**Kick-off: leased below-elbow arm, right side**

A group of limb-fitting clinics wants a myoelectric below-elbow arm: a five-finger hand, a forearm socket and a separate sensor cuff on the upper arm. Their wearers' forearm muscles no longer give a usable signal. The clinics lease the arms to people in workshops, kitchens and shops, and mend them in-house. Expect about 100 a year. This is a premium product.

Targets:
- Hold a 2 kg object. Pinch with at least 25 N between thumb and two fingers.
- Fingers close from flat to fist within 1.2 s. A grip must hold if power fails.
- Both opposed and sideways (key) thumb grips. The other hand may help to change between them.
- 50 N on the pad of a straight finger or thumb does no harm. A harder knock may cost only a cheap part.
- 12 hours on a charge at 1.2 W average, from a 7.4 V supply.
- All worn parts together: 1.25 kg at most.
- Hand no longer than 215 mm from wrist joint to fingertip, and no wider than 90 mm across the knuckles.
- A technician changes a finger in 30 minutes with hand tools.
- Nothing may run across the elbow and snag.
- Current into the skin stays under 50 µA with one fault (IEC 60601-1).
- Daily sweat. For rain and dirty work the clinics supply a glove.

It must fit:
- the clinics' 48 mm quick-disconnect wrist, which turns endlessly, slips at 1.5 N m and passes four contacts rated 6 A;
- their 9 V chargers with a 5.5 × 2.1 mm plug, and USB-C for the cuff;
- each wearer's limb, from a scan. The reference limb ends 130 mm short of the wrist joint, and the upper arm is 92 mm across.

We are a small precision workshop. Only small, simple tools pay back at this volume, and two fitters build every arm.

# The design

**What the loads really are**

The motors don't set the strength; the wearer leaning on a fingertip does. The outer joint of each finger will be coupled to the knuckle, so a load on the pad works on both joints. On a straight finger, 50 N acts as if on a lever of about 120 mm. With a drive arm of 7.6 mm at the knuckle, that pulls the drive with 50 × 120 / 7.6 = 790 N. Every piece from pad to wrist must carry its share of this.

**Where five drives fit**

Motors in the forearm with tendons would spare the hand's weight, but the wrist turns endlessly and passes only four contacts, so tendons can't cross it. Motors in the fingers fail on length: a 12 mm motor with its screw reaches 73 mm behind the knuckle, and a finger's first segment is 38 mm long. The four finger drives therefore lie in the palm, fanned by 3 to 18 degrees. Near their tails the closest axes are about 13 mm apart, so 12 mm is the practical limit for the motors. The thumb measures 78 mm to its joint, so its drive goes inside it, turned round.

**A screw that locks**

A grip must hold without power. A spur or ball-screw drive would need a brake in each finger. A 4 mm screw of 0.7 mm lead has a lead angle of 3.6 degrees against a friction angle near 6.6, so it locks itself. The cost is efficiency, about 0.35.

At the 1.7 A limit the motor gives 4 × 1.7 = 6.8 N mm. Through 12:1 at 0.8 the screw gets 65 N mm, and the nut pulls the finger with 65 × 2π × 0.35 / 0.7 × 0.82 = 168 N. Half closed, the drive arm is 10.2 mm and the pad's lever about 100 mm: 17 N a finger. Closing takes 14.5 mm of nut travel, or 21 screw turns at 1,417 rpm: 0.9 s unloaded.

The thumb works against two fingers, so it gets 26:1. That gives 364 N of pull and about 30 N at the pad.

The motor's D shaft slides in the screw and only turns it. The screw's shoulder pulls on a thrust ball bearing rated 1,590 N static. Screws are stainless, nuts and retainers bronze, and the housings are milled from 7075 aluminium, because the bores, channel and motor clamp must share one axis.

**Fingers that fold, then give way**

A bronze link joins the nut to a 3 mm pin in a slot of the first segment. A light spring keeps the pin at the slot's end, so a knock toward the palm folds the finger without turning the screw. For overloads the other way, the link has a waist of 1.0 × 2 mm. It carries 790 / 2 = 395 MPa at 50 N and should part near 1,120 N, about 71 N on a straight finger. A waist of 1.4 mm would hold until about 100 N, but above about 75 N the nylon may take a set, so a knock could cost a segment as well.

A stainless cross link from the knuckle's nose bends the outer segment, so no second motor is needed. At 50 N it pulls with 440 N.

The segments are nylon, printed from powder: eight different finger and thumb shapes would never repay injection moulds at this volume. Nylon sets the pin sizes. The knuckle pin carries about 1,220 N. Directly in the cheeks, a 3 mm pin would press with 1,220 / (3 × 6.4) = 64 MPa, above the nylon's 48. Two 6 mm aluminium bushes bring that to 32 MPa. The middle segment is split in halves so that it can close round the link and the fingertip's tenon. The rubber pads are pressed in small moulds and cover each finger's whole end, where it meets the thumb.

**Two places for the thumb**

A sixth motor for the swing would add weight, a bridge and a lead, and the brief lets the other hand do this job. The thumb's bracket turns through 80 degrees on a solid 7 mm steel pin. A hardened plunger, sprung with 51 to 62 N, drops into a seat at each end and should hold about 0.7 N m. The worst case is 50 N on the pad of the open, straight thumb. On a lever of about 125 mm to the collar, the pin then sees 6.3 N m / 33.7 mm³ = 187 MPa. A pleated silicone gaiter covers the moving gap, and thin nylon walls close the well behind it.

**From knuckles to wrist**

A milled 7075 chassis carries all four finger drives and ends in a foot on the collar. A load of 50 N at a fingertip bends it to about 80 MPa. The covers carry none of this, so they can be printed nylon with 1.6 mm walls.

Collar and sleeve are turned from 6061 to the coupling's 48 mm. The sleeve screws onto a ring in the forearm with 15 N m, ten times the torque at which the wrist slips.

**A socket for one limb**

Laminating over a plaster cast would give a stiffer, lighter shell, but it takes the fitters' hours for every wearer. Printing both shell and inner socket from the scan needs no tool. The shell is 2 mm thick. The inner socket is 1.5 mm, so its brim can spring in, and a 5 mm roll covers both edges. A bulkhead keeps sweat from the battery, and a 4 mm drain leads out from the socket's end.

**Reading muscle through dry skin**

Electrodes in the socket would read the muscles that no longer work. A wire from the upper arm would cross the elbow. The cuff therefore has its own cell and radio. Six pods each hold a pair of 316L electrodes, with 7 mm heads at 10 mm pitch along the muscle. They stand 4 mm inside the elastic band, so the band presses them into the skin. Every electrode lies behind 100 kΩ; a full cell at 4.2 V can then drive 42 µA. The cuff is charged off the arm.

**Supply and leads**

Twelve hours at 1.2 W take 14.4 Wh. Two 18650 cells fit between limb and wrist. With 2.2 Ah they would give 7.4 × 2.2 = 16.3 Wh, too little once 12 % of it is lost, so they have 3 Ah: 7.4 × 3 = 22.2 Wh. At 0.25 A a day's use is charged back in 14.4 / 7.4 / 0.25 = 7.8 h, an empty battery in about 12 h. Three motors at most run boosted together, 3 × 1.6 = 4.8 A, under the 5 A fuse and the wrist's 6 A. One switch cuts all drives, and the hand stays dead while it charges. The thumb's round lead passes the bracket's heel in a loose arch that takes up the swing. The hatch's leads are long enough to unplug outside the shell. An elastic cord runs from the wrist round the little finger.

**Building and mending**

Each drive is built and checked alone, then gets its finger. Roof and fingers go on the chassis, then collar, thumb, board and covers. In the forearm, the battery and its plugged board go in before the sleeve. To change a finger, the technician slips off the cord, removes the covers, unplugs the motor and undoes two M2 screws from the palm. The hand board comes off first, because it overlaps all four drives.

**Check against the brief**

- **Grip.** 2 kg: met on paper near the wrist's axis, missed far beside it; four fingers, tightened three at most at a time, squeeze with 68 N, which holds 41 N at a friction of 0.3 on two faces. If the object's centre lies more than 75 mm beside the wrist's axis, the wrist slips. A pan would tip, so a lock between collar and sleeve, set by the other hand, must carry such loads. It must itself slip well below the sleeve's 15 N m, so that a caught hand neither unscrews the sleeve nor wrenches the stump. Its form and the torque at which it slips have to be worked out. Pinch: met, about 30 N, limited by the thumb. Closing: met, 0.9 s unloaded; the thumb's full stroke takes about 1.4 s. Hold without power: met. Letting go without power: missed, since the screws stay locked. Each drive needs a release that the other hand can work without tools; where it fits has to be worked out, and it may widen the palm. Both thumb grips: missed under load; the thumb reaches both places, but a side push of about 10 N on the lifted thumb, or 6 N on its pad when it is fully open, swings it out of its seat. Half of a 2 kg load is already 10 N, so the thumb needs a latch in both places, which the other hand opens and which gives way unharmed to a hard side knock. How it fits beside the plunger has to be worked out.
- **Strength.** 50 N: met by calculation as far as the collar; the wrist coupling has no bending rating, so there it is to be tested. Cheap breakage: to be tested. The link should part near 71 N. That is close to the nylon's limit of about 75 N, so some knocks may still cost a segment, and 50 N already loads the waist with 395 MPa; both are to be tested. Repeated leaning may tire the bronze, so the waist's life has to be worked out too. The thumb has no folding slot, so an inward knock loads its screw; which piece then gives way first, and whether it is a cheap one, has to be worked out.
- **Running time.** Met on paper: the battery gives 22.2 Wh when new, and still 17.8 Wh after losing a fifth, against the 14.4 Wh needed. The cuff runs 200 / 10 = 20 h.
- **Mass.** Not shown yet: the estimate is 1,110 g, which leaves 140 g for the parts still missing. Their mass has to be worked out; the finished arm is to be weighed.
- **Size.** Met: 195 mm long, about 80 mm across the knuckles. The drives' releases may add 10 mm to that width at most.
- **Wrist, chargers and elbow.** Wrist: met, with 48 mm parts and 4.8 A at most through its 6 A contacts. Elbow: met, since the cuff sends by radio. Chargers: the plugs fit, but 9 V leaves only 0.6 V above a full battery's 8.4 V for the blocking diode and the charging circuit; whether that is enough has to be worked out.
- **Limb fit.** The socket follows the scan; comfort is to be tested. Hatch and battery fill the room beyond the reference limb, so a longer limb needs another layout; the clinics must tell us which lengths occur.
- **Skin current.** Met at 42 µA with the cuff off its charger, missed on it: only the instructions stop a wearer from charging it on the arm. Its USB-C socket must move under the tab that closes the cuff, where a plug fits only with the cuff open, and needs a seal against sweat. How box, leads and tab then lie has to be worked out. Signal quality on dry skin is to be tested.
- **Sweat.** To be tested. Without its glove the hand is not watertight. The cuff box's windows for leads and power switch and the lamp's hole in its lid are still open, and must be sealed first.
- **Finger change in 30 minutes.** To be tested.
- **Cost.** Not costed; parts, moulds and fitters' hours are to be reckoned for 100 arms a year.

The model that follows doesn't have the wrist's lock, the drives' releases, the thumb's latch or the cuff's covered charging socket. No arm should be leased before all four are in, every open point above is settled and every test named above is passed. Comfort and muscle signal need wearers, so they come last, at the clinics.

design.py (build123d, millimetres) builds the pieces and their assembly, and ends with product, the parts list, where each made piece names the folder of its shop programs. Its other words: bodies: what moves as one, the first standing still; joins: how the copies of a body hold; joints: a tree, each at 0 in the pose drawn; stops: copies that meet at the end of a range; loops: pins that close a linkage; couples: gears, screws, belts and cables; followers: pushed along until they touch; springs: their two ends; cables: drawn only; order: each copy with the way it comes from, and how far; show: about six seconds of the product at work; stands: false if it is held, hung or bolted down; mounted: what a wall, door or bench holds; bends: pressed aside as the other moves; yearly: how many are made in a year; spec: the ratings, loads, sizes and flows of such a product; drives: what moves each axis; tools: tool points with their payload. Part 1 of 4:

FILE: design.py
"""Right below-elbow myoelectric arm: five-motor hand, wrist adapter, socket and upper-arm sensor cuff."""

import functools
import math
from bisect import bisect
from itertools import accumulate

from build123d import *


ADD, CUT, KEEP = Mode.ADD, Mode.SUBTRACT, Mode.INTERSECT
X, Y, Z = Vector(1, 0, 0), Vector(0, 1, 0), Vector(0, 0, 1)

# Pose. Forearm: x toward the hand, z toward the crook of the elbow. Hand: y toward the thumb, z out of its back.
WRIST_HEIGHT, HEADING, ELEVATION, ROLL, WRIST_TURN = 204.1, 226, 42, -34, 155
CUFF_AT, CUFF_HEADING, CUFF_ELEVATION, CUFF_ROLL = (-245, -15, 95), 30, 51, 8

# Fingers: knuckle in the hand, fan angle, flexion as posed, length of the middle segment
FINGERS = {
    "index": ((90, 17, 11), -3, 58, 26),
    "middle": ((90, -3.5, 14), -7, 61, 26),
    "ring": ((83, -23, 14), -12, 59, 26),
    "little": ((72, -40.5, 11), -18, 61, 16),
}
KNUCKLE_RANGE, FIRST_LENGTH, TIP_BEND, TIP_LENGTH = 90, 38, 22, 20
NOSE, LUG, CROSS_LINK = (7, 32), (6.5, -61), 37  # crossed four-bar: pins as radius and angle, link length
PIVOT, JOINT_PIN, PIN, PIN_PLAY, PIN_GRIP, LEAD_IN, DOWEL_DEPTH = 3, 4, 2, 0.05, 0.02, 0.3, 3.5
PIN_SEAT, THUMB_PIVOT_SEAT = PIN - PIN_GRIP, PIVOT - PIN_GRIP  # undersize reamers for pressed pins
PRINT_GRIP, PRINT_SEAT, PRINT_PLAY = 0.08, 0.1, 0.2  # pins that are pressed into nylon, that lie in it, and that run in it
PRINT_LEAD, KNURL, PITCH = 0.5, 0.04, {2: 0.4, 3: 0.5, 4: 0.7}  # ISO metric coarse

# Drive, about the knuckle with the motor toward -x
CRANK, DRIVE_LINK, LINK_THICK, EYE, FOLD_SLOT = (7.5, -7), 17.5, 2, 2.2, 5
SLOT_PIN_D, SLOT_EYE = 3, 2.7  # the pin on which the drive link pulls, and the radius of its eye
SCREW_Z, SCREW_D, SCREW_LEAD, SCREW_TIP, THREAD_END = -2, 4, PITCH[4], -6, -29
THRUST_X, THRUST_BORE, THRUST_D, THRUST_WIDTH, THRUST_RACE = -29, 6, 12, 4.5, 1.3  # thrust ball bearing F6-12M, at the bottom of the motor's bore
THREAD_RUN_OUT, SHOULDER, JOURNAL_D, END_PLAY = 1.5, (9, 1.2), 4, 0.1
CIRCLIP_THICK, CIRCLIP_GROOVE, CIRCLIP_BACK, CIRCLIP_LUG, CIRCLIP_EYE = 1, (12.5, 1.1), 1.7, 3.4, 1.5  # DIN 472 12 x 1; its groove: diameter, width
MOTOR_X, MOTOR_D, MOTOR_LENGTH, SHAFT_D, SHAFT_FLAT, SHAFT_LENGTH, SHAFT_PLAY = -37, 12, 36, 2, 0.7, 4, 0.05
NUT_LENGTH, NUT_HALF, NUT_TOP, NUT_PIN_Z, NUT_SLOT = 7, 3.25, 1.3, -8.4, 2.2
SPRING_D, SPRING_WIRE, SPRING_FITTED, SPRING_FREE, SPRING_COILS = 3, 0.4, 13, 16.5, 14
HOUSING_HALF, HOUSING_TOP, HOUSING_BASE, HOUSING_FRONT, HOUSING_REAR, HOUSING_BEVEL = 7.2, 5.5, -12, -11.5, -47.5, 2.5
TONGUE_HALF, TONGUE_NECK, BOSS_R, NOSE_R, TONGUE_SLOT, TONGUE_SLOT_X = 4.5, -4.4, 4.8, 2.8, 2, 1.5
BUSH_D, BUSH_LENGTH, BUSH_FLANGE, FLANGE_SEAT = 4.5, 3, (7, 0.75), (7.2, 0.6)  # flanged plain bush 3 x 4.5 x 3 in an H7 seat
CHANNEL_FRONT, CHANNEL_REAR, CHANNEL_PLAY = -4.9, -29.6, 0.05
CLAMP_AT, CLAMP_SEAT, SLIT, SLIT_END = (-44, -10), -3.6, 1.6, -38.6
MOUNT_HOLES, MOUNT_DOWEL, COVER_HOLE = ((-16, 5.3), (-26, -5.3)), (-14.5, -5.3), (-27, 0)
MOUNT_DEPTH, COVER_DEPTH, DRIVE_WAIST, LINK_WAIST, EYE_LEAD = 5.2, 5, 0.5, 1.4, 0.2
CROSS_THICK, FORK_PLAY, MIDDLE_TONGUE, CHEEK_R, LUG_R, LUG_EYE = 1.5, 0.25, 4.3, 5, 4, 3.4
CHEEK_BUSH, SLOT_PIN, FORK_ROOT = (6, 3.2), 16, 27.2  # the bushes that spread the knuckle pin's load in the nylon: diameter, length
JOINT_PIN_LENGTH, THUMB_PIN_LENGTH, PIN_RECESS, TIP_SEAM = 14, 16, 6.5, (0.6, 0.3)  # the seam round a fingertip: width, depth
TENON, HALF_SCREW, HALF_SCREW_SEAT = (6, 5, 6), (7.5, 3.5), -4.5  # tenon: length, width, height
PAD_START, PAD_DEPTH, PAD_CAP = 5, -1.5, 15.5  # from PAD_CAP on, a finger's rubber covers its whole end

# Thumb: swing axis in the hand (y, z), angles below the palm's plane, flexion pivot on the bracket (x, z)
SWING_AT, SWING_START, SWING_RANGE = (12, -12), 18, 80
THUMB_PIVOT, THUMB_LIFT, THUMB_RANGE, THUMB_SHUT, THUMB_LENGTH = (11, 26), 19, 60, 75, 78
THUMB_STUD, THUMB_LUG, THUMB_LINK, THUMB_LINK_THICK, LINK_MOUTH = (4, 115), (8, -65), 80.5, 1.2, 59
STUD_D, STUD_HEAD, BRACKET_STUD, TIP_STUD = 2.5, 4.2, 2.5, 10  # the studs' shanks in aluminium and in nylon
NUT_PLATE, NUT_PLATE_HOLE = (-30, 8.5, 2), 2.4  # rear end, half width, thickness
BRACKET_HALF, BRACKET_FRONT, HUB_END, HUB_R, HEEL, FORK_FLOOR, SLOT_FLOOR, BRACKET_SLOT = 7.3, 19.5, 24, 5.5, (17, -10.5), 19.4, 13.5, 2.5
# A sprung plunger in the bracket's heel runs in an arc slot of the collar, which stops the swing; at each end its cone drops into a hardened plate.
# Places are a radius and an angle from the thumb's plane
DETENT_AT, DETENT_LIFT, DETENT_HOLE, DETENT_PLATE, PLATE_PLAY, STOP_SLOT, HEEL_BEVEL = (7.3, 160), 0.7, 2.2, 1.2, 0.3, (5.6, 1.6), 3.3  # slot: width, depth to the plate
PLUNGER_BORE, PLUNGER_BACK, PLUNGER_TIP, STEM_BORE, STEM_GUIDE = 5.5, 3.5, 2, 3, 2
DETENT_SPRING_D, DETENT_SPRING_WIRE, DETENT_SPRING_FITTED, DETENT_SPRING_FREE, DETENT_SPRING_COILS = 5.2, 1, 11.5, 14.5, 7
SWING_BORE, SWING_PLAY, SWING_SEAT, SWING_HEAD, SWING_TAP, HUB_BORE = 7, 0.03, 8, (11, 1.8), 5, 7.03  # the hub's bore closes to size in hard anodising
CRANK_BORE = SLOT_PIN_D + 2 * PIN_PLAY  # the slot pin's knurl passes it after hard anodising
MAGNET_AT, MAGNET_HOLE, HALL_HOLE = (7, 203), (2.05, 2.1), 3.05
THUMB_TONGUE, THUMB_TONGUE_R, THUMB_COVER_START, THUMB_PAD_START = 5.3, 4.5, 12, 8
THUMB_LEAD_D, LEAD_GROOVE_D, LEAD_EXIT, LEAD_NOTCH = 2, 2.4, (11, 200), 4  # the lead leaves the gaiter at this x and angle

# Wrist, along x from the collar's face
WRIST_D, SPIGOT_D, SPIGOT_X, COLLAR_END, COLLAR_PLATE, COLLAR_BORE = 48, 44.4, -3.5, -22, 9.5, 42
PLUG_X, COLLAR_STEP_D = -12.5, 40.4  # the wrist plug lies on a step, and leads and screw heads in the gap before it
PLUG_SCREW_X, TAB_ANGLES, TAB_SIZE, TAB_X, FILM = -15.5, (80, 170, 260, 350), (14.5, 9), -4.5, 0.3
RECEIVER_X, RECEIVER_D, RECEIVER_END, RECEIVER_SCREW_X, RECEIVER_ANGLES = -22.4, 42, -46, -41, (0, 120, 240)
SLEEVE_X, SLEEVE_END, SLEEVE_BORE, BAND_X, BAND_WIDTH = -27, -76, 44, -34, 27
RING_THREAD, RING_PITCH, RING_X, RING_FLANGE, RING_D, RING_END, RING_BORE = 45, 1, -68, (50, 2), 47, -92, 41
RING_SCREW_X, RING_SCREW_ANGLES, KNOB_ANGLE, RING_SEAT = -85, (-40, 40), 17, 25.5
CABLE_HOLE, CABLE_BORE = (1.5, 9, 12), 11  # y, z, diameter; the wrist lead's plug, 10 x 2, passes
SPANNER_HOLE, WRIST_SOCKET = (-63.5, 270, 4, 2), (100, 16.5)  # for a pin spanner: x, angle, diameter, depth; the receiver's socket: angle, radius

# Chassis and covers
CHASSIS_BOTTOM, CHASSIS_RIB, CHASSIS_FOOT, FOOT_LENGTH, FOOT_DEPTH, PAD_REAR = -5, -9.5, -18, 10, 6.5, -31
SPINE_Y, RIB_Y, RIB_END = (-19, -3), -10, 34
FOOT_SCREWS, FOOT_DOWELS = ((-6.5, -5.3), (-15.7, -5.3), (-6.5, -14.5)), ((-11.1, -3.4), (-6.5, -9.9))
BACK_SCREW, PALM_SCREWS = (7.6, -9.5), ((16, -15.5), (52, -21), (57, 5))
COVER_WALL, COVER_GAP, SEAM_HEIGHT, SEAM_SLOPE, SEAM_GROOVE, NOTCH_R, NOTCH_END = 1.6, 0.3, 6, 6, (1.4, 0.5), 15, 46  # groove: width, depth
WELL_WALL, WELL_STEP, WELL_FLANGE, WELL_SCREWS, LEAD_WINDOW = 1, 40, 1.2, ((20, -6.5), (30, -6.5)), (9, -1, 16.5, 21.5)  # the walls that shut the thumb's notch
BOARD_THICK, BOARD_CORNER, BOARD_HOLE = 1, 2, 2.2
HAND_BOARD_AT, HAND_BOARD, BED_THICK, BOARD_FINGERS = (46, -5, 20.3), (42, 34), 0.8, ("middle", "ring")
# Plugs on the hand board: x, y and the way that the mouth faces
HAND_PLUGS = {"thumb": (-10, 17, 90), "middle": (0, 17, 90), "index": (10, 17, 90), "ring": (-5.6, -17, 270), "little": (3.5, -17, 270), "button": (16.4, -17, 270), "supply": (-21, -3.7, 180), "hall": (-21, 7.5, 180)}
BUTTON_AT, BUTTON_D, BUTTON_SLOT, SOUND_HOLES = (44, -5, 26.2), 12, (2, 4.6), (53.5, 2.5, 1)  # sound holes: x, pitch, diameter

# Socket
SHELL_WALL, LINER_WALL, PANEL_THICK, RIB_HEIGHT, RIB_PITCH, PANEL_MIDDLE = 2, 1.5, 1, 0.9, 4.5, 145
BEADS, BEAD_DEPTH = 20, 0.5  # beads along each rib
ROLL_D, ROLL_PROUD, ROLL_POINTS = 5, 0.3, 18  # the inner socket's rolled brim: diameter, how far it stands inside the wall, points along each side
BULKHEAD_R, BULKHEAD_GAP, BULKHEAD_WALL, DRAIN_AT, DRAIN_D, DRAIN_WALL = 72, 0.6, 1.5, (-144, 215), 4, 1.2  # the drain's mouth: x and angle
PANEL_EDGES = ((-266, 144, 202), (-258, 136, 206), (-240, 127, 207), (-190, 88, 207), (-130, 61, 207), (-82, 50, 207))  # x, from and to angle
BRIM = ((-166, 120), (-166, 62), (-184, 40, 7), (-200, 54, 20), (-252, 68, 22), (-275, 36, 30), (-280, 15, 5), (-300, 15), (-300, 120))
STRAP_AT, STRAP_TILT, STRAP_R, STRAP_WIDTH, STRAP_THICK, STRAP_HOLES, STRAP_ENDS = (-191.3, 5.5), 33, 40, 9, 1, 35.5, 43  # its screws stand square to the wall
LOOP_WIRE, LOOP_SIZE, LOOP_R, LOOP_GAP, LOOP_TILT, STRAP_HOLE_D, T_NUT_HOLE = 2, (24, 14), 4, 0.4, 7, 4.3, 5.6
LINER_SEAT, T_NUT_DEPTH, T_NUT_SLAB = 2.3, 3.4, (11, 8, 0.8)  # depths under the strap; the nut's slab lies flush in a pocket of the inner socket, which keeps it from turning
HATCH_X, HATCH_ANGLE, HATCH, HATCH_LEDGE, HATCH_FLOOR = -138.5, 295, (30, 50, 5), (2.5, 1.5), 1.6  # length, width, corner; ledge: width, thickness
HATCH_CHORD, HATCH_FLARE = 19, 50  # the hatch has its width so far from the arm's axis, and its sides lean out by this angle
HATCH_SCREWS, HATCH_BOSS = ((HATCH_X + 12, 301, 28.9), (HATCH_X - 12, 301, 32.2)), 6.8
SWITCH_AT, JACK_AT, JACK_WALL = (HATCH_X, 272, 31.9), (HATCH_X, 322, 29.9), 3.5  # x, angle from the top, radius of the seat
SWITCH_WALL, CRADLE_LUG, CRADLE_PLAY, INSERT = 3, (4, 28.1, 6), 0.15, (3, 3)  # lug: length, reach, half height; insert: diameter, length
SWITCH_TAGS, TAG_END, RECEPTACLE, CHARGE_PLUG_AT = (3.5, -3.5), -17, (-11.5, 13.5), (-143, 6, 10)  # receptacle on a 4.8 x 0.8 tag: its mouth under the switch's face, length
BATTERY_X, BATTERY, CRADLE_WALL = -122, (68, 37.4, 18.8), 1.3
RADIO_BOARD_AT, RADIO_BOARD, RADIO_BOARD_HOLES = (-100, 0, 14), (48, 22), ((11, 8), (11, -8), (-11, 8), (-11, -8))
THERMISTOR_PLUG = (-1, -8.35)  # its mouth on the receiver board

# Cuff, x toward the shoulder
CUFF_R, CUFF_THICK, CUFF_WIDTH, BINDING, BINDING_THICK, CUFF_SEAM = 46, 2, 42, 6, 1, -132
POD_ANGLES, POD_D, POD_NECK, POD_HEIGHT = (-12, -48, -84, 168, 60, 24), 19, 14.5, 3.5
POD_CAP, WIRE_ROOM, POD_SLOT = (14, 1), (13, 6, 1.7), 1.4  # cap: diameter, thickness
POD_HOLE, POD_LEAD, CORE_D = POD_NECK + 0.3, 1.2, 0.4
ELECTRODE_HEAD, ELECTRODE_PITCH, ELECTRODE_SHANK = (7, 1.5, 1), 10, 5  # a pair along the muscle in each pod; head: diameter, height, edge radius
REFERENCE_HEAD, REFERENCE_ANGLE, REFERENCE_SHANK, REFERENCE_PAD = (12, 3, 2.5), 96, 7, (-5, -17.5)  # under the box, between the muscles
SHANK_D, SOLDER_CUP = 2.6, (1, 2)  # cup: diameter, depth
SHANK_HOLE = SHANK_D + PRINT_PLAY
TAB_ARC, CLOSURE_WIDTH = (-154, -110), 24
BOX_ANGLE, BOX, BOX_WALL, BOX_FLOOR, CUFF_CELL = 114, (29, 42, 12.2), 1.2, 1.4, (20, 26, 4)
CUFF_BOARD, CUFF_BOARD_Z, CUFF_BOARD_HOLES = (26, 39), 7.6, ((10, -16.5), (-10, 16.5))
LEAD_PLUG_Y, USB_Y, CELL_PADS, INLINE_PLUG = -6, 10, ((-3.6, 17.3), (0, 17.3), (3.6, 17.3)), (9, 5.5, 3.5)
USB_MOUTH, POWER_SWITCH_Y, LAMP_AT = 14.2, -12, (3.5, -16.5)  # USB-C: its mouth lies 0.3 inside the box, so the plug's grip stays outside

# Skins as rows: x, y from, y to, z from, z to, fullness (above, below), height of the widest line
PALM = [(SPIGOT_X + 0.2, -24, 24, -24, 24, (2, 2), 0), (4, -29.5, 25.5, -24.5, 24.5, (2.3, 2.2), 3), (13, -33.5, 28.3, -25, 25, (2.5, 2.4), 5),
        (23, -37, 29, -24, 26, (2.7, 2.7), 6), (33, -40.5, 29, -18, 27, (2.8, 3.2), 6), (44, -44, 29, -13, 27, (2.9, 4.4), 6),
        (60, -48.5, 29, -11.8, 27, (3.2, 5.6), 6), (84, -49, 29, -11.5, 25, (3.4, 6), 6)]
FIRST = [(-7, -8, 8, -12, 8, (5, 5), -1), (6, -8.2, 8.2, -12, 8, (4, 5), -1), (16, -8, 8, -11, 7.8, (2.8, 4), -1), (26, -7.5, 7.5, -10, 7.3, (2.6, 3.5), -0.5),
         (34, -7.4, 7.4, -7.5, 7, (3.5, 4), 0), (44, -7.3, 7.3, -7, 7, (4, 4), 0)]
FINGERTIP = [(-5, -6.5, 6.5, -6, 6.2, 2.4, 0), (6, -5.8, 5.8, -5.6, 5.5, 2.4, 0), (TIP_LENGTH, -5, 5, -5.2, 4.2, 2.3, -0.5)]
THUMB = [(THUMB_COVER_START, -10.5, 10.5, -14.4, 8.6, (3.8, 4.6), -1), (46, -10.5, 10.5, -14.2, 8, (3.8, 4.6), -2), (60, -10.2, 10.2, -12, 7.2, (3.2, 3.6), -2),
         (70, -9.5, 9.5, -10, 6.5, (3, 3.2), -1.5), (85, -9, 9, -8, 6.5, (4, 4), 0)]
THUMB_TIP = [(-7, -8, 8, -11, 6.5, (3, 4), 0), (5, -8.8, 8.8, -10, 6.5, (2.6, 3), 0), (11, -9.6, 9.6, -7.5, 6.2, 2.4, 0), (29, -9, 9, -6.5, 5, 2.2, -0.5)]
SOCKET = [(-287, -42, 42, -45, 94, (3, 2.5), 20), (-222, -42, 42, -44, 86, (3, 2.3), 12), (-200, -40, 40, -41, 64, (2.6, 2.1), 5), (-178, -37, 37, -38, 43, (2.2, 2.1), 0),
          (-158, -34.5, 34.5, -36, 33.5, (2, 2), -1), (-130, -31, 31, -33, 29, (2, 2), -2), (-100, -27, 27, -28, 26, (2, 2), -1), (SLEEVE_END - RING_FLANGE[1], -25, 25, -25, 25, (2, 2), 0)]
ELBOW_DOME, LINER_NECK, LINER_DOME, LINER_PLAY = 52, -166, 14, 0.2
# The gaiter's pleats fan out from a point before the thumb's web. Rows: angle of the fan, half width, distances of web, crown and widest line from that point, fullness at crown and web
GAITER = [(0, 13.7, 26, 71, 58, 5, 3), (6, 13.8, 25.6, 70, 57, 5, 3), (12, 13.8, 25.2, 67.2, 55, 5, 3.2), (18, 13.8, 25.2, 68.9, 55, 4.6, 3.4), (24, 13.8, 25.2, 70.6, 55, 4, 3.6),
          (30, 13.8, 25.5, 68.6, 53, 3.8, 3.8), (36, 13.8, 25.9, 63.2, 50, 3.8, 4.2), (42, 13.7, 26.4, 59.5, 46, 4, 4.6), (48, 13.4, 27, 56.7, 44, 4.2, 5)]
GAITER_FAN, GAITER_WALL, GAITER_DOME, GAITER_START, GAITER_BACK, PLEATS, FLANK_PLEAT, WEB_PLEAT = 64, 1, 14.6, 0.4, 13, 5, 1.6, 2.4
WEB_WALL, GAITER_RIB, RIB_GROOVE = 1.3, (16, 22, 2.6), 0.8  # the web's steep pleats are drawn so much thicker; ribs inside it snap into grooves in the bracket: from x, to x, width


# ---------------------------------------------------------------- sketches and features


def polar(radius, angle):
    return Vector(radius * math.cos(math.radians(angle)), radius * math.sin(math.radians(angle)))


def bearing_of(v):
    return math.degrees(math.atan2(v.Y, v.X))


def radial(angle):
    """The direction square to x, so many degrees from z toward y."""
    return Z.rotate(Axis.X, -angle)


def belt(*wheels):
    """The face inside a line that runs anticlockwise round circles (x, y, radius): negative for a hollow, left out for a corner."""
    wheels = [(Vector(w[0], w[1]), w[2] if len(w) > 2 else 0) for w in wheels]
    runs, edges = [], []
    for (a, ra), (b, rb) in zip(wheels, wheels[1:] + wheels[:1]):
        way = polar(1, bearing_of(b - a) - math.degrees(math.asin((rb - ra) / (b - a).length)))
        runs.append((a + way.cross(Z) * ra, b + way.cross(Z) * rb, way, rb))
    for (start, end, way, radius), following in zip(runs, runs[1:] + runs[:1]):
        edges.append(Edge.make_line(start, end))
        if radius:
            edges.append(Edge.make_tangent_arc(end, way, following[0]))
    return Face(Wire(edges))


def outline(*corners):
    """The face inside corners (x, y) or (x, y, radius)."""
    spots, wheels = [Vector(c[0], c[1]) for c in corners], []
    for k, corner in enumerate(corners):
        radius = corner[2] if len(corner) > 2 else 0
        back, on = (spots[k - 1] - spots[k]).normalized(), (spots[(k + 1) % len(spots)] - spots[k]).normalized()
        centre = spots[k] + (back + on) * (radius / abs(back.cross(on).Z)) if radius else spots[k]
        wheels.append((centre.X, centre.Y, math.copysign(radius, on.cross(back).Z)))
    return belt(*wheels)


def oblong(x0, y0, x1, y1, radius=0):
    return outline((x0, y0, radius), (x1, y0, radius), (x1, y1, radius), (x0, y1, radius))


def disc(x, y, d):
    return Face(Wire.make_circle(d / 2, Plane((x, y, 0))))


def hexagon(flats):
    return outline(*(tuple(polar(flats / math.sqrt(3), 60 * k))[:2] for k in range(6)))


def sector(inner, outer, start, end):
    """Part of a ring in the yz plane, between angles from z toward y."""
    at = lambda r, a: polar(r, 90 - a)
    arcs = [Edge.make_three_point_arc(at(r, start), at(r, (start + end) / 2), at(r, end)) for r in (inner, outer)]
    return Face(Wire([arcs[0], Edge.make_line(at(inner, end), at(outer, end)), arcs[1], Edge.make_line(at(outer, start), at(inner, start))]))


def arcs_through(points):
    """A smooth closed line through points, two arcs from each to the next."""
    ways = [(after - before).normalized() for before, after in zip(points[-1:] + points[:-1], points[1:] + points[:1])]
    arcs = []
    for a, u, b, v in zip(points, ways, points[1:] + points[:1], ways[1:] + ways[:1]):
        chord, lean = (b - a).length, (b - a).dot(u + v)
        reach = chord**2 / (lean + math.sqrt(lean**2 + 2 * (1 - u.dot(v)) * chord**2))
        first = Edge.make_tangent_arc(a, u, (a + b + (u - v) * reach) / 2)
        arcs += [first, Edge.make_tangent_arc(first @ 1, first % 1, b)]
    return arcs


def across(face, y0, y1, mode=ADD, at=Pos()):
    """Extrudes a side view (x, z) from y0 to y1."""
    extrude(at * (Plane.XZ.offset(-y0) * face), y1 - y0, dir=Plane(at).y_dir, mode=mode)


def upright(face, z0, z1, mode=ADD, at=Pos()):
    """Extrudes a plan (x, y) from z0 to z1."""
    extrude(at * Pos(Z=z0) * face, z1 - z0, dir=Plane(at).z_dir, mode=mode)


def lengthwise(face, x0, x1, mode=ADD, at=Pos()):
    """Extrudes an end view (y, z) from x0 to x1."""
    extrude(at * (Plane.YZ.offset(x0) * face), x1 - x0, dir=Plane(at).x_dir, mode=mode)


def turned(profile, mode=ADD, at=Pos()):
    """Revolves a profile of (x, diameter) about x."""
    revolve(at * outline(*((x, d / 2) for x, d in profile)), Axis(at.position, Plane(at).x_dir), mode=mode)


def hole(at, way, d, depth, lead=0.0):
    """A round hole from a point, with a lead-in of 45 degrees."""
    mouth = [(0, d + 2 * lead), (lead, d)] if lead else [(0, d)]
    turned([(0, 0), *mouth, (depth, d), (depth, 0)], CUT, Plane(at, z_dir=way).location * Rot(Y=-90))


def tapped(at, way, d, depth):
    """A blind thread, drilled two pitches deeper."""
    hole(at, way, d, depth)
    hole(at, way, d - PITCH[d], depth + 2 * PITCH[d])


def reamed(at, way, d, depth, lead=0.0):
    """A blind reamed hole, with the end of its drilled pilot."""
    hole(at, way, d, depth, lead)
    hole(at, way, d - 0.15, depth + 0.5)


def cross_hole(spot, d, mouth=-15, lead=0.0):
    """A hole right across a side view, with a lead-in at the y from which its pin comes."""
    x, z = tuple(spot)[:2]
    across(disc(x, z, d), -15, 15, CUT)
    if lead:
        hole((x, mouth, z), Y * -math.copysign(1, mouth), d, 1, lead)


# ---------------------------------------------------------------- lofted skins


def oval(y0, y1, z0, z1, n, mid, turn):
    """A point (y, z) of a section; turn is 0 at y1, 90 on top and 270 below."""
    c, s = math.cos(math.radians(turn)), round(math.sin(math.radians(turn)), 12)
    power = 2 / n[s < 0]
    return (y0 + y1) / 2 + (y1 - y0) / 2 * math.copysign(abs(c) ** power, c), mid + (z1 - mid if s > 0 else z0 - mid) * abs(s) ** power


def spaced(points, count):
    """count + 1 points at even steps along a row of close points."""
    run = [0, *accumulate(math.dist(a, b) for a, b in zip(points, points[1:]))]
    spots = [(min(bisect(run, s := run[-1] * k / count), len(run) - 1) - 1, s) for k in range(count + 1)]
    return [tuple(u + (v - u) * (s - run[i]) / (run[i + 1] - run[i]) for u, v in zip(points[i], points[i + 1])) for i, s in spots], run[-1] / count


def section(x, *shape):
    """The outline across x. Its fullness is 2 for an ellipse and 6 for nearly a square."""
    edges = []
    for side in (1, -1):
        points, step = spaced([(x, *oval(*shape, side * k)) for k in range(181)], 12)
        edges.append(Edge.make_spline([Vector(p) for p in points], [Z * side * step, Z * -side * step], parameters=list(range(13)), scale=False))
    return Wire(edges)


def dome(row, depth):
    """Rows that close an end over that depth."""
    x, y0, y1, z0, z1, n, mid = row
    y = (y0 + y1) / 2
    return [(x + depth * (1 - math.sqrt(1 - f * f)), y + (y0 - y) * f, y + (y1 - y) * f, mid + (z0 - mid) * f, mid + (z1 - mid) * f, n, mid)
            for f in (0.12, 0.2, 0.3, 0.4, 0.5, 0.6, 0.7, 0.8, 0.87, 0.93, 0.97, 0.99, 1)]


def even(rows, count):
    """Rows of numbers at even steps, on curves that pass through the given ones and never overshoot them."""
    steps = [math.hypot(b[0] - a[0], max(abs(v - u) for u, v in zip(a[1:5], b[1:5]))) for a, b in zip(rows, rows[1:])]
    rates = [[(v - u) / h for u, v in zip(a, b)] for a, b, h in zip(rows, rows[1:], steps)]
    slopes = [rates[0], *([2 * p * q / (p + q) if p * q > 0 else 0 for p, q in zip(a, b)] for a, b in zip(rates, rates[1:])), rates[-1]]
    out = []
    for i in range(count):
        s, k = i * sum(steps) / (count - 1), 0
        while k < len(steps) - 1 and s > steps[k]:
            s, k = s - steps[k], k + 1
        t, h = s / steps[k], steps[k]
        out.append([(1 + 2 * t) * (1 - t) ** 2 * a + t * (1 - t) ** 2 * h * p + t * t * (3 - 2 * t) * b + t * t * (t - 1) * h * q for a, b, p, q in zip(rows[k], rows[k + 1], slopes[k], slopes[k + 1])])
    return out


def laid(rows, wall=0.0, start=0, end=0, count=20):
    """Even rows of a skin, or of the room a wall further in; start and end are the depths of domes, or 0 for open ends."""
    rows = [(*r[:5], r[5] if isinstance(r[5], tuple) else (r[5], r[5]), r[6]) for r in rows]
    if wall:
        slope = lambda k, i: (rows[min(k + 1, len(rows) - 1)][i] - rows[max(k - 1, 0)][i]) / (rows[min(k + 1, len(rows) - 1)][0] - rows[max(k - 1, 0)][0])
        rows = [(r[0], *(r[i] + wall * math.hypot(1, slope(k, i)) * (1 if i % 2 else -1) for i in range(1, 5)), *r[5:]) for k, r in enumerate(rows)]
    for way, depth in ((1, start), (-1, end)):
        first, *rest = rows[::way]
        first = (first[0] + way * (wall if depth else -0.3 * bool(wall)), *first[1:])
        rows = ((dome(first, way * (depth - wall)) if depth else [first]) + rest)[::way]
    return [(*r[:5], (r[5], r[6]), r[7]) for r in even([(*r[:5], *r[5], r[6]) for r in rows], count)]


def skin(rows, wall=0.0, start=0, end=0, count=20):
    return Solid.make_loft([section(*r) for r in laid(rows, wall, start, end, count)])


def between(rows, x):
    """The row of numbers at x, straight between its neighbours."""
    k = min(max(bisect([r[0] for r in rows], x), 1), len(rows) - 1)
    a, b = rows[k - 1], rows[k]
    return [u + (v - u) * (x - a[0]) / (b[0] - a[0]) for u, v in zip(a, b)]


# ---------------------------------------------------------------- linkages and places


def elbow(a, ra, b, rb):
    """The pin that lies ra from a and rb from b, to the right of the line from a to b."""
    span = (b - a).length
    return a + polar(ra, bearing_of(b - a) - math.degrees(math.acos((ra * ra + span * span - rb * rb) / (2 * ra * span))))


def on_side(spot, angle=0.0, y=0.0):
    """The place at a point (x, z) of a side view, turned so far from x toward z."""
    x, z = tuple(spot)[:2]
    return Pos(x, y, z) * Rot(Y=-angle)


def pin_at(spot, length, y=0.0):
    """The place of a dowel that lies across a side view, centred on y."""
    return on_side(spot, y=y + length / 2) * Rot(X=90)


def drive_places(housing, flexion):
    crank = Vector(CRANK).rotate(Axis.Z, -flexion)
    nut_pin = Vector(crank.X - math.sqrt(DRIVE_LINK**2 - (crank.Y - NUT_PIN_Z) ** 2), NUT_PIN_Z)
    return {"housing": housing, "shaft": housing * Pos(Z=SCREW_Z), "nut": housing * Pos(X=nut_pin.X), "link": housing * on_side(nut_pin, bearing_of(crank - nut_pin))}


def four_bar(base, stud, link, joint, lug):
    """The places of an outer segment on its joint and of the link that bends it."""
    pin = elbow(stud, link, joint, lug[0])
    return {"outer": base * on_side(joint, bearing_of(pin - joint) - lug[1]), "cross": base * on_side(stud, bearing_of(pin - stud))}


def finger_places(name):
    _, _, flexion, length = FINGERS[name]
    knuckle = HAND * KNUCKLES[name]
    places = drive_places(knuckle, flexion) | four_bar(knuckle, polar(*NOSE), CROSS_LINK, polar(FIRST_LENGTH, -flexion), LUG)
    return places | {"first": knuckle * Rot(Y=flexion), "tip": places["outer"] * Pos(X=length)}


def swung(radius, angle):
    """The point (y, z) of the hand at a radius from the swing axis, so many degrees below the palm's plane."""
    return tuple(Vector(SWING_AT) + polar(radius, -angle))[:2]


FOREARM = Pos(Z=WRIST_HEIGHT) * Rot(Z=HEADING) * Rot(Y=-ELEVATION) * Rot(X=ROLL)
HAND = FOREARM * Rot(X=WRIST_TURN)
CUFF = Pos((FOREARM * Pos(CUFF_AT)).position) * Rot(Z=CUFF_HEADING) * Rot(Y=-CUFF_ELEVATION) * Rot(X=CUFF_ROLL)
KNUCKLES = {name: Pos(at) * Rot(Z=fan) for name, (at, fan, _, _) in FINGERS.items()}
BRACKET = HAND * Pos(0, *SWING_AT) * Rot(X=-90 - SWING_START)
THUMB_AT = BRACKET * on_side(THUMB_PIVOT, THUMB_LIFT)
THUMB_CRANK = Vector(THUMB_PIVOT) + polar(Vector(CRANK).length, 180 + THUMB_SHUT - bearing_of(Vector(CRANK)))
STUD_AT = Vector(THUMB_PIVOT) + polar(*THUMB_STUD)
PLACES = {name: finger_places(name) for name in FINGERS}
PLACES["thumb"] = drive_places(THUMB_AT * Rot(Z=180), THUMB_SHUT - THUMB_LIFT) | four_bar(BRACKET, STUD_AT, THUMB_LINK, Vector(THUMB_PIVOT) + polar(THUMB_LENGTH, THUMB_LIFT), THUMB_LUG)
DETENT_SEATS = [swung(DETENT_AT[0], DETENT_AT[1] + SWING_START + swing) for swing in (0, SWING_RANGE)]
HALL_AT = swung(MAGNET_AT[0], MAGNET_AT[1] + SWING_START + SWING_RANGE)
TIP_AXIS = Pos(Z=1.3) * Rot(Y=TIP_BEND)
SEAM = Plane(Pos(Z=SEAM_HEIGHT) * Rot(Y=-SEAM_SLOPE))
STRAP = on_side(STRAP_AT, -STRAP_TILT)
LOOP_AT = STRAP * Pos(-STRAP_WIDTH / 2, 0, math.sqrt((STRAP_R + STRAP_THICK + LOOP_WIRE / 2) ** 2 - (LOOP_SIZE[1] / 2) ** 2)) * Rot(Y=-LOOP_TILT) * Pos(X=LOOP_SIZE[0] / 2 - LOOP_R)


def round_x(x, angle, radius):
    """The place on a round body along x, with z pointing outward."""
    return Pos(X=x) * Rot(X=-angle) * Pos(Z=radius)


def plan(name, x, y):
    """A point of a knuckle housing in the plan of the hand."""
    return tuple((KNUCKLES[name] * Pos(x, y)).position)[:2]


HAND_BOARD_HOLES = [tuple(round(v - origin, 2) for v, origin in zip(plan(name, *COVER_HOLE), HAND_BOARD_AT)) for name in BOARD_FINGERS]


def seat_height(name):
    return FINGERS[name][0][2] + HOUSING_BASE


# ---------------------------------------------------------------- drive


def housing_side():
    nose = polar(*NOSE)
    return belt((HOUSING_REAR, HOUSING_BASE), (HOUSING_FRONT, HOUSING_BASE), (HOUSING_FRONT + 2, TONGUE_NECK - 2, -2), (0, 0, BOSS_R), (nose.X, nose.Y, NOSE_R), (-4, HOUSING_TOP), (HOUSING_REAR, HOUSING_TOP))


def channel_plan():
    return oblong(CHANNEL_REAR, -NUT_HALF - CHANNEL_PLAY, CHANNEL_FRONT, NUT_HALF + CHANNEL_PLAY, 1.6)


def clamp_notch():
    return belt((*CLAMP_AT, 2.1), (CLAMP_AT[0], HOUSING_BASE - 3, 2.1))


def slit_plan():
    return belt((HOUSING_REAR - 2, 0, SLIT / 2), (SLIT_END, 0, SLIT / 2))


HEAD_X, CIRCLIP_X, TAIL_X, STEP_X = THRUST_X - THRUST_WIDTH, MOTOR_X + CIRCLIP_THICK, MOTOR_X + 0.2, THREAD_END - THREAD_RUN_OUT
SHOULDER_X = HEAD_X - SHOULDER[1]
RETAINER_X = SHOULDER_X - END_PLAY


def make_knuckle_housing():
    with BuildPart() as housing:
        across(housing_side(), -HOUSING_HALF, HOUSING_HALF)
        for side in (1, -1):
            across(oblong(HOUSING_FRONT, -15, 15, 15), side * TONGUE_HALF, side * 8, CUT)
            lengthwise(outline((side * (HOUSING_HALF - HOUSING_BEVEL), HOUSING_TOP), (side * HOUSING_HALF, HOUSING_TOP), (side * HOUSING_HALF, HOUSING_TOP - HOUSING_BEVEL)), HOUSING_REAR, HOUSING_FRONT, CUT)
            hole((0, side * TONGUE_HALF, 0), Y * -side, *FLANGE_SEAT)
            hole((0, side * (TONGUE_HALF - FLANGE_SEAT[1]), 0), Y * -side, BUSH_D, TONGUE_HALF, LEAD_IN)
        across(oblong(TONGUE_SLOT_X, -10, 15, 10), -TONGUE_SLOT / 2, TONGUE_SLOT / 2, CUT)
        cross_hole(polar(*NOSE), PIN_SEAT, -TONGUE_HALF, LEAD_IN)
        upright(channel_plan(), HOUSING_BASE, NUT_TOP + CHANNEL_PLAY, CUT)
        # one bore for thrust bearing, retainer and motor, with the circlip's groove
        hole((HOUSING_REAR, 0, SCREW_Z), X, MOTOR_D, THRUST_X - HOUSING_REAR, LEAD_IN)
        hole((MOTOR_X, 0, SCREW_Z), X, *CIRCLIP_GROOVE)
        # slit clamp for the motor
        upright(slit_plan(), HOUSING_BASE, SCREW_Z, CUT)
        across(clamp_notch(), -HOUSING_HALF, CLAMP_SEAT, CUT)
        across(disc(*CLAMP_AT, 2.2), CLAMP_SEAT, 0, CUT)
        across(disc(*CLAMP_AT, 2), 0, HOUSING_HALF, CUT)
        for spot in MOUNT_HOLES:
            tapped((*spot, HOUSING_BASE), Z, 2, MOUNT_DEPTH)
        reamed((*MOUNT_DOWEL, HOUSING_BASE), Z, PIN + PIN_PLAY, DOWEL_DEPTH, LEAD_IN)
        hole((*COVER_HOLE, HOUSING_TOP), -Z, 2, COVER_DEPTH)
    return housing.part


STEP_D, TAIL_D, RETAINER_D = THRUST_BORE - PIN_GRIP, JOURNAL_D - PIN_PLAY, MOTOR_D - PIN_PLAY
LEAD_SCREW = [(SCREW_TIP, 0), (SCREW_TIP, SCREW_D - 1), (SCREW_TIP - 0.5, SCREW_D), (STEP_X, SCREW_D), (STEP_X - (STEP_D - SCREW_D) / 2, STEP_D), (HEAD_X, STEP_D), (HEAD_X, SHOULDER[0]),
              (SHOULDER_X, SHOULDER[0]), (SHOULDER_X, TAIL_D), (TAIL_X + 0.2, TAIL_D), (TAIL_X, TAIL_D - 0.4), (TAIL_X, 0)]
RETAINER_OUTSIDE = [(RETAINER_X, RETAINER_D - 2 * LEAD_IN), (RETAINER_X - LEAD_IN, RETAINER_D), (CIRCLIP_X, RETAINER_D)]


def shaft_socket():
    """The D in which the motor's shaft slides."""
    d, flat, corner = SHAFT_D + 2 * SHAFT_PLAY, SHAFT_FLAT + SHAFT_PLAY, 0.52
    face = (disc(0, 0, d) - oblong(-d, flat, d, d)).face()
    return face.fillet_2d(corner, face.vertices().group_by(Axis.Y)[-1])


def make_lead_screw():
    """Its shoulder pulls on the thrust bearing and pushes on the retainer, so the motor only turns it."""
    with BuildPart() as screw:
        turned(LEAD_SCREW)
        lengthwise(shaft_socket(), TAIL_X, TAIL_X + SHAFT_LENGTH, CUT)
        turned([(TAIL_X, 0), (TAIL_X, SHAFT_D + 0.5), (TAIL_X + SHAFT_D / 2 + 0.25, 0)], CUT)
    return screw.part


def make_retainer():
    """The thrust washer behind the screw's shoulder, and the bearing of its tail; it is faced to suit each drive's end play."""
    with BuildPart() as retainer:
        turned([*RETAINER_OUTSIDE, (CIRCLIP_X, JOURNAL_D), (RETAINER_X - EYE_LEAD, JOURNAL_D), (RETAINER_X, JOURNAL_D + 2 * EYE_LEAD)])
    return retainer.part


def make_circlip():
    """As it sits in its groove."""
    outside, shift = CIRCLIP_GROOVE[0], 0.4
    eyes = [polar((outside - CIRCLIP_LUG) / 2 - 0.05, 90 + side * 45) for side in (1, -1)]
    with BuildPart() as clip:
        upright(disc(0, 0, outside) - disc(0, shift, outside - 2 * (CIRCLIP_BACK - shift)), 0, CIRCLIP_THICK)
        upright(outline((0, 0), *((3 * eye.X, 3 * eye.Y) for eye in eyes[::-1])), 0, CIRCLIP_THICK, CUT)
        for eye in eyes:
            upright(disc(eye.X, eye.Y, CIRCLIP_LUG), 0, CIRCLIP_THICK)
            hole(eye, Z, CIRCLIP_EYE, CIRCLIP_THICK)
    return clip.part


def nut_end():
    base, slot = HOUSING_BASE + CHANNEL_PLAY, NUT_SLOT / 2
    return belt((-NUT_HALF, base), (-slot, base), (0, NUT_PIN_Z + EYE, -slot), (slot, base), (NUT_HALF, base), (NUT_HALF - 0.5, NUT_TOP - 0.5, 0.5), (0.5 - NUT_HALF, NUT_TOP - 0.5, 0.5))


def make_nut():
    with BuildPart() as nut:
        lengthwise(nut_end(), -NUT_LENGTH / 2, NUT_LENGTH / 2)
        hole((-NUT_LENGTH / 2, 0, SCREW_Z), X, SCREW_D, NUT_LENGTH)
        cross_hole((0, NUT_PIN_Z), PIN + PIN_PLAY, NUT_HALF, EYE_LEAD)
    return nut.part


def link_outline(length, waist, far_eye=EYE):
    """Two eyes on a narrower bar."""
    blend = 3
    near, far = (math.sqrt((eye + blend) ** 2 - (waist + blend) ** 2) + 0.05 for eye in (EYE, far_eye))
    return belt((0, 0, EYE), (near, -waist - blend, -blend), (length - far, -waist - blend, -blend), (length, 0, far_eye), (length - far, waist + blend, -blend), (near, waist + blend, -blend))


def flat_link(length, waist, thickness, bores, far_eye=EYE):
    with BuildPart() as link:
        across(link_outline(length, waist, far_eye), -thickness / 2, thickness / 2)
        for x, bore in zip((0, length), bores):
            for side in (1, -1):
                hole((x, side * thickness / 2, 0), Y * -side, bore, thickness / 2, EYE_LEAD)
    return link.part


DRIVE_BORES, CROSS_BORES, THUMB_BORES = (PIN, SLOT_PIN_D), (PIN + PIN_PLAY, JOINT_PIN + PIN_PLAY), (STUD_D + PIN_PLAY, STUD_D + PIN_PLAY)


def make_drive_link():
    """Its waist is the digit's breakaway piece."""
    return flat_link(DRIVE_LINK, DRIVE_WAIST, LINK_THICK, DRIVE_BORES, SLOT_EYE)


def make_cross_link():
    return flat_link(CROSS_LINK, LINK_WAIST, CROSS_THICK, CROSS_BORES, LUG_EYE)


def make_thumb_link():
    return flat_link(THUMB_LINK, LINK_WAIST, THUMB_LINK_THICK, THUMB_BORES)


def coil_spring(d, wire, length):
    with BuildPart() as spring:
        upright(disc(0, 0, d), 0, length)
        hole((0, 0, 0), Z, d - 2 * wire, length)
    return spring.part


def make_return_spring():
    return coil_spring(SPRING_D, SPRING_WIRE, SPRING_FITTED)


def make_gearmotor():
    """Gearhead, motor and encoder in one case."""
    with BuildPart() as motor:
        lengthwise(disc(0, 0, MOTOR_D), MOTOR_X - MOTOR_LENGTH, MOTOR_X)
        chamfer(motor.edges().filter_by(GeomType.CIRCLE), 0.4)
        for x in (MOTOR_X - 10, MOTOR_X - MOTOR_LENGTH + 3):
            turned([(x, MOTOR_D - 0.6), (x + 0.5, MOTOR_D - 0.6), (x + 0.5, MOTOR_D + 1), (x, MOTOR_D + 1)], CUT)
        hole((MOTOR_X, 0, 0), -X, SHAFT_D + 0.04, 5.1)
    return motor.part


def make_motor_shaft():
    with BuildPart() as shaft:
        lengthwise(disc(0, 0, SHAFT_D), MOTOR_X - 5, MOTOR_X + SHAFT_LENGTH)
        across(oblong(MOTOR_X, SHAFT_FLAT, MOTOR_X + 9, 2), -2, 2, CUT)
    return shaft.part


# ---------------------------------------------------------------- fingers

SPRING_X, SLOT_R = CRANK[0] + SLOT_EYE - 0.05, (SLOT_PIN_D + PRINT_PLAY) / 2


def make_first_segment():
    gap, end = TONGUE_HALF + FORK_PLAY, FIRST_LENGTH
    with BuildPart() as segment:
        add(skin(FIRST, count=12))
        across(belt((0, 0, 5.6), (*CRANK, 3.5), (21, -6.5, 4), (32, -8, -3), (end, 0, CHEEK_R), (27, 8.5), (11, 8.5)), -10, 10, KEEP)
        # forks for the knuckle and the middle segment
        across(outline((-8, -13), (5.1, -13), (5.1, -2.4), (10.2, 2.6, 3), (8.4, 10), (-8, 10)), -gap, gap, CUT)
        across(outline((FORK_ROOT, -13), (end + 8, -13), (end + 8, 10), (31.5, 10), (30.2, 2.4), (FORK_ROOT, -0.4)), -MIDDLE_TONGUE - FORK_PLAY, MIDDLE_TONGUE + FORK_PLAY, CUT)
        # way of the cross link, slot and spring seat of the drive link
        across(outline((6, 0.6), (31, -6.4), (31, 0.6), (6, 7)), -CROSS_THICK / 2 - 0.35, CROSS_THICK / 2 + 0.35, CUT)
        across(oblong(4, -13, CRANK[0] + FOLD_SLOT + SLOT_EYE + 0.5, CRANK[1] + SLOT_EYE + 0.4), -LINK_THICK / 2 - FORK_PLAY, LINK_THICK / 2 + FORK_PLAY, CUT)
        across(belt((*CRANK, SLOT_R), (CRANK[0] + FOLD_SLOT, CRANK[1], SLOT_R)), -10, 10, CUT)
        hole((4, 0, CRANK[1]), X, SPRING_D + 0.4, SPRING_X + SPRING_FITTED - 4)
        cross_hole((0, 0), CHEEK_BUSH[0] + PRINT_SEAT)
        cross_hole((end, 0), JOINT_PIN - PRINT_GRIP, -JOINT_PIN_LENGTH / 2, LEAD_IN)
        for side in (1, -1):
            hole((end, side * JOINT_PIN_LENGTH / 2, 0), Y * side, PIN_RECESS, 2)
            hole((0, side * FIRST[1][2], 0), Y * -side, CHEEK_BUSH[0] + PRINT_SEAT, 1, PRINT_LEAD + 0.1)
            for x, cheek, way in ((0, gap, -1), (end, MIDDLE_TONGUE + FORK_PLAY, 1)):
                mouth = x + way * (CHEEK_R + 1)
                upright(outline((mouth - way * 2.2, side * cheek), (mouth, side * cheek), (mouth, side * (cheek + 0.9))), -6, 6, CUT)
    return segment.part


BUSH_OUTSIDE = [(0, CHEEK_BUSH[0] - 2 * EYE_LEAD), (EYE_LEAD, CHEEK_BUSH[0]), (CHEEK_BUSH[1] - EYE_LEAD, CHEEK_BUSH[0]), (CHEEK_BUSH[1], CHEEK_BUSH[0] - 2 * EYE_LEAD)]

def make_cheek_bush():
    length = CHEEK_BUSH[1]
    with BuildPart() as bush:
        turned([(0, 0), *BUSH_OUTSIDE, (length, 0)])
        for x, way in ((0, X), (length, -X)):
            hole((x, 0, 0), way, PIVOT, length / 2, EYE_LEAD)
    return bush.part


def half_screws(length):
    return HALF_SCREW, (length - TENON[0] / 2, TIP_AXIS.position.Z)


def tenon_side(play=0.0):
    middle = TIP_AXIS.position.Z
    return oblong(-TENON[0] - play, middle - TENON[2] / 2 - play / 2, 1, middle + TENON[2] / 2 + play / 2, 0.6)


@functools.cache
def middle_segment(length):
    lug = polar(*LUG)
    rows = [(-8, -7, 7, -11, 8, (3, 4), 1), (3, -7.2, 7.2, -10.8, 8.2, (2.8, 3.6), 1), (10, -7, 7, -6, 8, (2.6, 2.8), 1.2), (length, -6.8, 6.8, -5.6, 8.2, (2.5, 2.5), 1.3)]
    with BuildPart() as segment:
        add(skin(rows, count=12))
        across(belt((0, 2, 4.6), (0, 0, 4.6), (lug.X, lug.Y, LUG_R), (9, -8), (length + 1, -8), (length + 1, 9), (6, 9)), -9, 9, KEEP)
        for side in (1, -1):
            across(belt((-9, -12), (CHEEK_R + 2, -12), (0, 0, CHEEK_R + 0.35), (-1, 7.5), (-9, 7.5)), side * MIDDLE_TONGUE, side * 9, CUT)
        across(outline((-9, -12), (lug.X + LUG_EYE + 0.4, -12), (lug.X + LUG_EYE + 0.4, 1.5, 3), (-9, 1.5)), -CROSS_THICK / 2 - FORK_PLAY, CROSS_THICK / 2 + FORK_PLAY, CUT)
        across(tenon_side(0.2), -TENON[1] / 2, TENON[1] / 2, CUT, Pos(X=length))
        cross_hole((0, 0), JOINT_PIN + PRINT_PLAY, -MIDDLE_TONGUE, LEAD_IN)
    return segment.part


def middle_half(length, side):
    """side -1 takes the screws' heads; side 1 takes their threads and grips the lug pin."""
    lug = polar(*LUG)
    with BuildPart() as half:
        add(middle_segment(length))
        across(oblong(-12, -12, length + 2, 12), 0, side * 9, KEEP)
        hole((lug.X, side * (CROSS_THICK / 2 + FORK_PLAY), lug.Y), Y * side, JOINT_PIN + (-PRINT_GRIP if side > 0 else PRINT_SEAT), 8, EYE_LEAD)
        for spot in half_screws(length):
            cross_hole(spot, 1.3 if side > 0 else 2)
            if side < 0:
                across(disc(*spot, 3.3), -9, HALF_SCREW_SEAT, CUT)
    return half.part


def make_middle_half_outer():
    return middle_half(FINGERS["index"][3], -1)


def make_middle_half_inner():
    return middle_half(FINGERS["index"][3], 1)


def make_short_half_outer():
    return middle_half(FINGERS["little"][3], -1)


def make_short_half_inner():
    return middle_half(FINGERS["little"][3], 1)


@functools.cache
def fingertip_skin():
    return skin(FINGERTIP, end=5.5, count=16)


def thumb_pad_side():
    return outline((THUMB_PAD_START, PAD_DEPTH), (THUMB_PAD_START + 3, -14), (40, -14), (40, PAD_DEPTH))


def finger_pad_side():
    """The pad runs on over the finger's end, which meets the thumb in a pinch."""
    return outline((PAD_START, PAD_DEPTH), (PAD_START + 3, -14), (40, -14), (40, 6), (PAD_CAP + 1.5, 6), (PAD_CAP, PAD_DEPTH, 1))


def make_fingertip():
    with BuildPart() as tip:
        add(TIP_AXIS * fingertip_skin())
        across(oblong(0, -20, 30, 20), -9, 9, KEEP)
        across(finger_pad_side(), -9, 9, CUT, TIP_AXIS)
        width, depth = TIP_SEAM
        add(TIP_AXIS * (Solid.extrude(Plane.YZ.offset(PAD_START - width / 2) * disc(0, 0, 20), X * width) - skin(FINGERTIP, depth)), mode=CUT)
        across(tenon_side(), -TENON[1] / 2, TENON[1] / 2)
        cross_hole(half_screws(0)[1], 1.8)
    return tip.part


def make_finger_pad():
    with BuildPart() as pad:
        add(fingertip_skin())
        across(finger_pad_side(), -9, 9, KEEP)
    return pad.part


# ---------------------------------------------------------------- thumb

DETENT_SPOT, MAGNET_SPOT = (polar(radius, 90 - angle) for radius, angle in (DETENT_AT, MAGNET_AT))
SWING_HEAD_X, SWING_PIN_D = HUB_END + END_PLAY, SWING_BORE - SWING_PLAY
SWING_PIN = [(-SWING_SEAT, 0), (-SWING_SEAT, SWING_PIN_D - 0.8), (0.4 - SWING_SEAT, SWING_PIN_D), (SWING_HEAD_X, SWING_PIN_D), (SWING_HEAD_X, SWING_HEAD[0]),
             (SWING_HEAD_X + SWING_HEAD[1] - 0.4, SWING_HEAD[0]), (SWING_HEAD_X + SWING_HEAD[1], SWING_HEAD[0] - 0.8), (SWING_HEAD_X + SWING_HEAD[1], 0)]
PLATE_X, SPRING_FLOOR, DETENT_SINK = -STOP_SLOT[1], PLUNGER_BACK + DETENT_SPRING_FITTED, PLUNGER_TIP + 2 * DETENT_LIFT
PLUNGER_D, STEM_D, STEM_END = PLUNGER_BORE - PIN_PLAY, STEM_BORE - PIN_PLAY, SPRING_FLOOR + STEM_GUIDE
STEM_DEPTH = STEM_END + DETENT_LIFT + 0.3
PLUNGER = [(PLATE_X - DETENT_LIFT, 0), (PLATE_X - DETENT_LIFT, PLUNGER_TIP), (PLATE_X + 0.1, DETENT_SINK + 0.2), (PLATE_X + 0.1, PLUNGER_D), (PLUNGER_BACK - LEAD_IN, PLUNGER_D),
           (PLUNGER_BACK, PLUNGER_D - 2 * LEAD_IN), (PLUNGER_BACK, STEM_D), (STEM_END - LEAD_IN, STEM_D), (STEM_END, STEM_D - 2 * LEAD_IN), (STEM_END, 0)]
STUD_NECK = THUMB_LINK_THICK + 0.4
BRACKET_FORK = TONGUE_HALF + FORK_PLAY
THUMB_LINK_Y = -BRACKET_HALF - STUD_NECK / 2


def bracket_side():
    return belt((0, HEEL[1]), HEEL, (HUB_END, -HUB_R), (HUB_END, HUB_R), (BRACKET_FRONT + 3.1, HUB_R + 3.1, -3.1), (BRACKET_FRONT - 3, 19, 3), (*THUMB_PIVOT, 6.5), (0, 16))


def bracket_slot():
    return belt((THUMB_CRANK.X - SLOT_EYE - 0.4, 0, BRACKET_SLOT / 2), (HUB_END, 0, BRACKET_SLOT / 2))


def gaiter_rib(play=0.0):
    start, end, width = GAITER_RIB
    return belt((start, 0, width / 2 - play), (end, 0, width / 2 - play))


def make_thumb_bracket():
    with BuildPart() as bracket:
        across(bracket_side(), -BRACKET_HALF, BRACKET_HALF)
        across(oblong(-1, FORK_FLOOR, 30, 40), -BRACKET_FORK, BRACKET_FORK, CUT)
        upright(bracket_slot(), SLOT_FLOOR, FORK_FLOOR, CUT)
        cross_hole(THUMB_PIVOT, THUMB_PIVOT_SEAT, BRACKET_HALF, LEAD_IN)
        cross_hole(THUMB_CRANK, CRANK_BORE, BRACKET_HALF, LEAD_IN)
        hole((STUD_AT.X, -BRACKET_HALF, STUD_AT.Y), Y, STUD_D - PIN_GRIP, BRACKET_HALF, EYE_LEAD)
        for side in (1, -1):
            across(gaiter_rib(), side * (BRACKET_HALF - RIB_GROOVE), side * BRACKET_HALF, CUT)
        for x, way in ((0, X), (HUB_END, -X)):
            hole((x, 0, 0), way, HUB_BORE, HUB_END / 2, LEAD_IN)
        # the detent's bores, and a bevel round which the motor's lead passes
        reamed((0, DETENT_SPOT.X, DETENT_SPOT.Y), X, PLUNGER_BORE, SPRING_FLOOR - 0.5, EYE_LEAD)
        reamed((0, DETENT_SPOT.X, DETENT_SPOT.Y), X, STEM_BORE, STEM_DEPTH)
        lengthwise(outline((BRACKET_HALF - HEEL_BEVEL, HEEL[1]), (BRACKET_HALF, HEEL[1]), (BRACKET_HALF, HEEL[1] + HEEL_BEVEL)), 0, HUB_END, CUT)
        hole((0, MAGNET_SPOT.X, MAGNET_SPOT.Y), X, *MAGNET_HOLE)
    return bracket.part


def make_swing_pin():
    """Solid, without a step where it leaves the collar; its head holds the bracket against the detent's spring."""
    with BuildPart() as pin:
        turned(SWING_PIN)
        tapped((-SWING_SEAT, 0, 0), X, 3, SWING_TAP)
    return pin.part


def make_detent_plunger():
    """Guided at head and stem, 17 mm apart. Greased, its 90 degree cone holds 0.7 N m, and a push of 10 N on the lifted thumb's side swings it over."""
    with BuildPart() as plunger:
        turned(PLUNGER)
    return plunger.part


def make_detent_spring():
    return coil_spring(DETENT_SPRING_D, DETENT_SPRING_WIRE, DETENT_SPRING_FITTED)


def detent_arc(width):
    """The arc along which the plunger runs from one seat to the other."""
    track, first, r = DETENT_AT[0], DETENT_AT[1] + SWING_START, width / 2
    at = lambda radius, angle: Vector(swung(radius, angle))
    end = lambda angle, way: at(track, angle) + polar(r, -angle - 90 * way)
    last, middle, inner, outer = first + SWING_RANGE, first + SWING_RANGE / 2, track - r, track + r
    return Face(Wire([Edge.make_three_point_arc(at(outer, first), at(outer, middle), at(outer, last)), Edge.make_three_point_arc(at(outer, last), end(last, 1), at(inner, last)),
                      Edge.make_three_point_arc(at(inner, last), at(inner, middle), at(inner, first)), Edge.make_three_point_arc(at(inner, first), end(first, -1), at(outer, first))]))


def make_detent_plate():
    with BuildPart() as plate:
        lengthwise(detent_arc(STOP_SLOT[0] - PLATE_PLAY), PLATE_X - DETENT_PLATE, PLATE_X)
        for spot in DETENT_SEATS:
            hole((PLATE_X, *spot), -X, DETENT_HOLE, DETENT_PLATE, (DETENT_SINK - DETENT_HOLE) / 2)
    return plate.part


def stud_profile(shank):
    return [(-shank, 0), (-shank, STUD_D - 0.4), (0.3 - shank, STUD_D), (STUD_NECK, STUD_D), (STUD_NECK, STUD_HEAD), (STUD_NECK + 0.6, STUD_HEAD), (STUD_NECK + 0.8, STUD_HEAD - 0.4), (STUD_NECK + 0.8, 0)]


def link_stud(shank):
    with BuildPart() as stud:
        turned(stud_profile(shank))
    return stud.part


def make_link_stud():
    return link_stud(BRACKET_STUD)


def make_tip_stud():
    return link_stud(TIP_STUD)
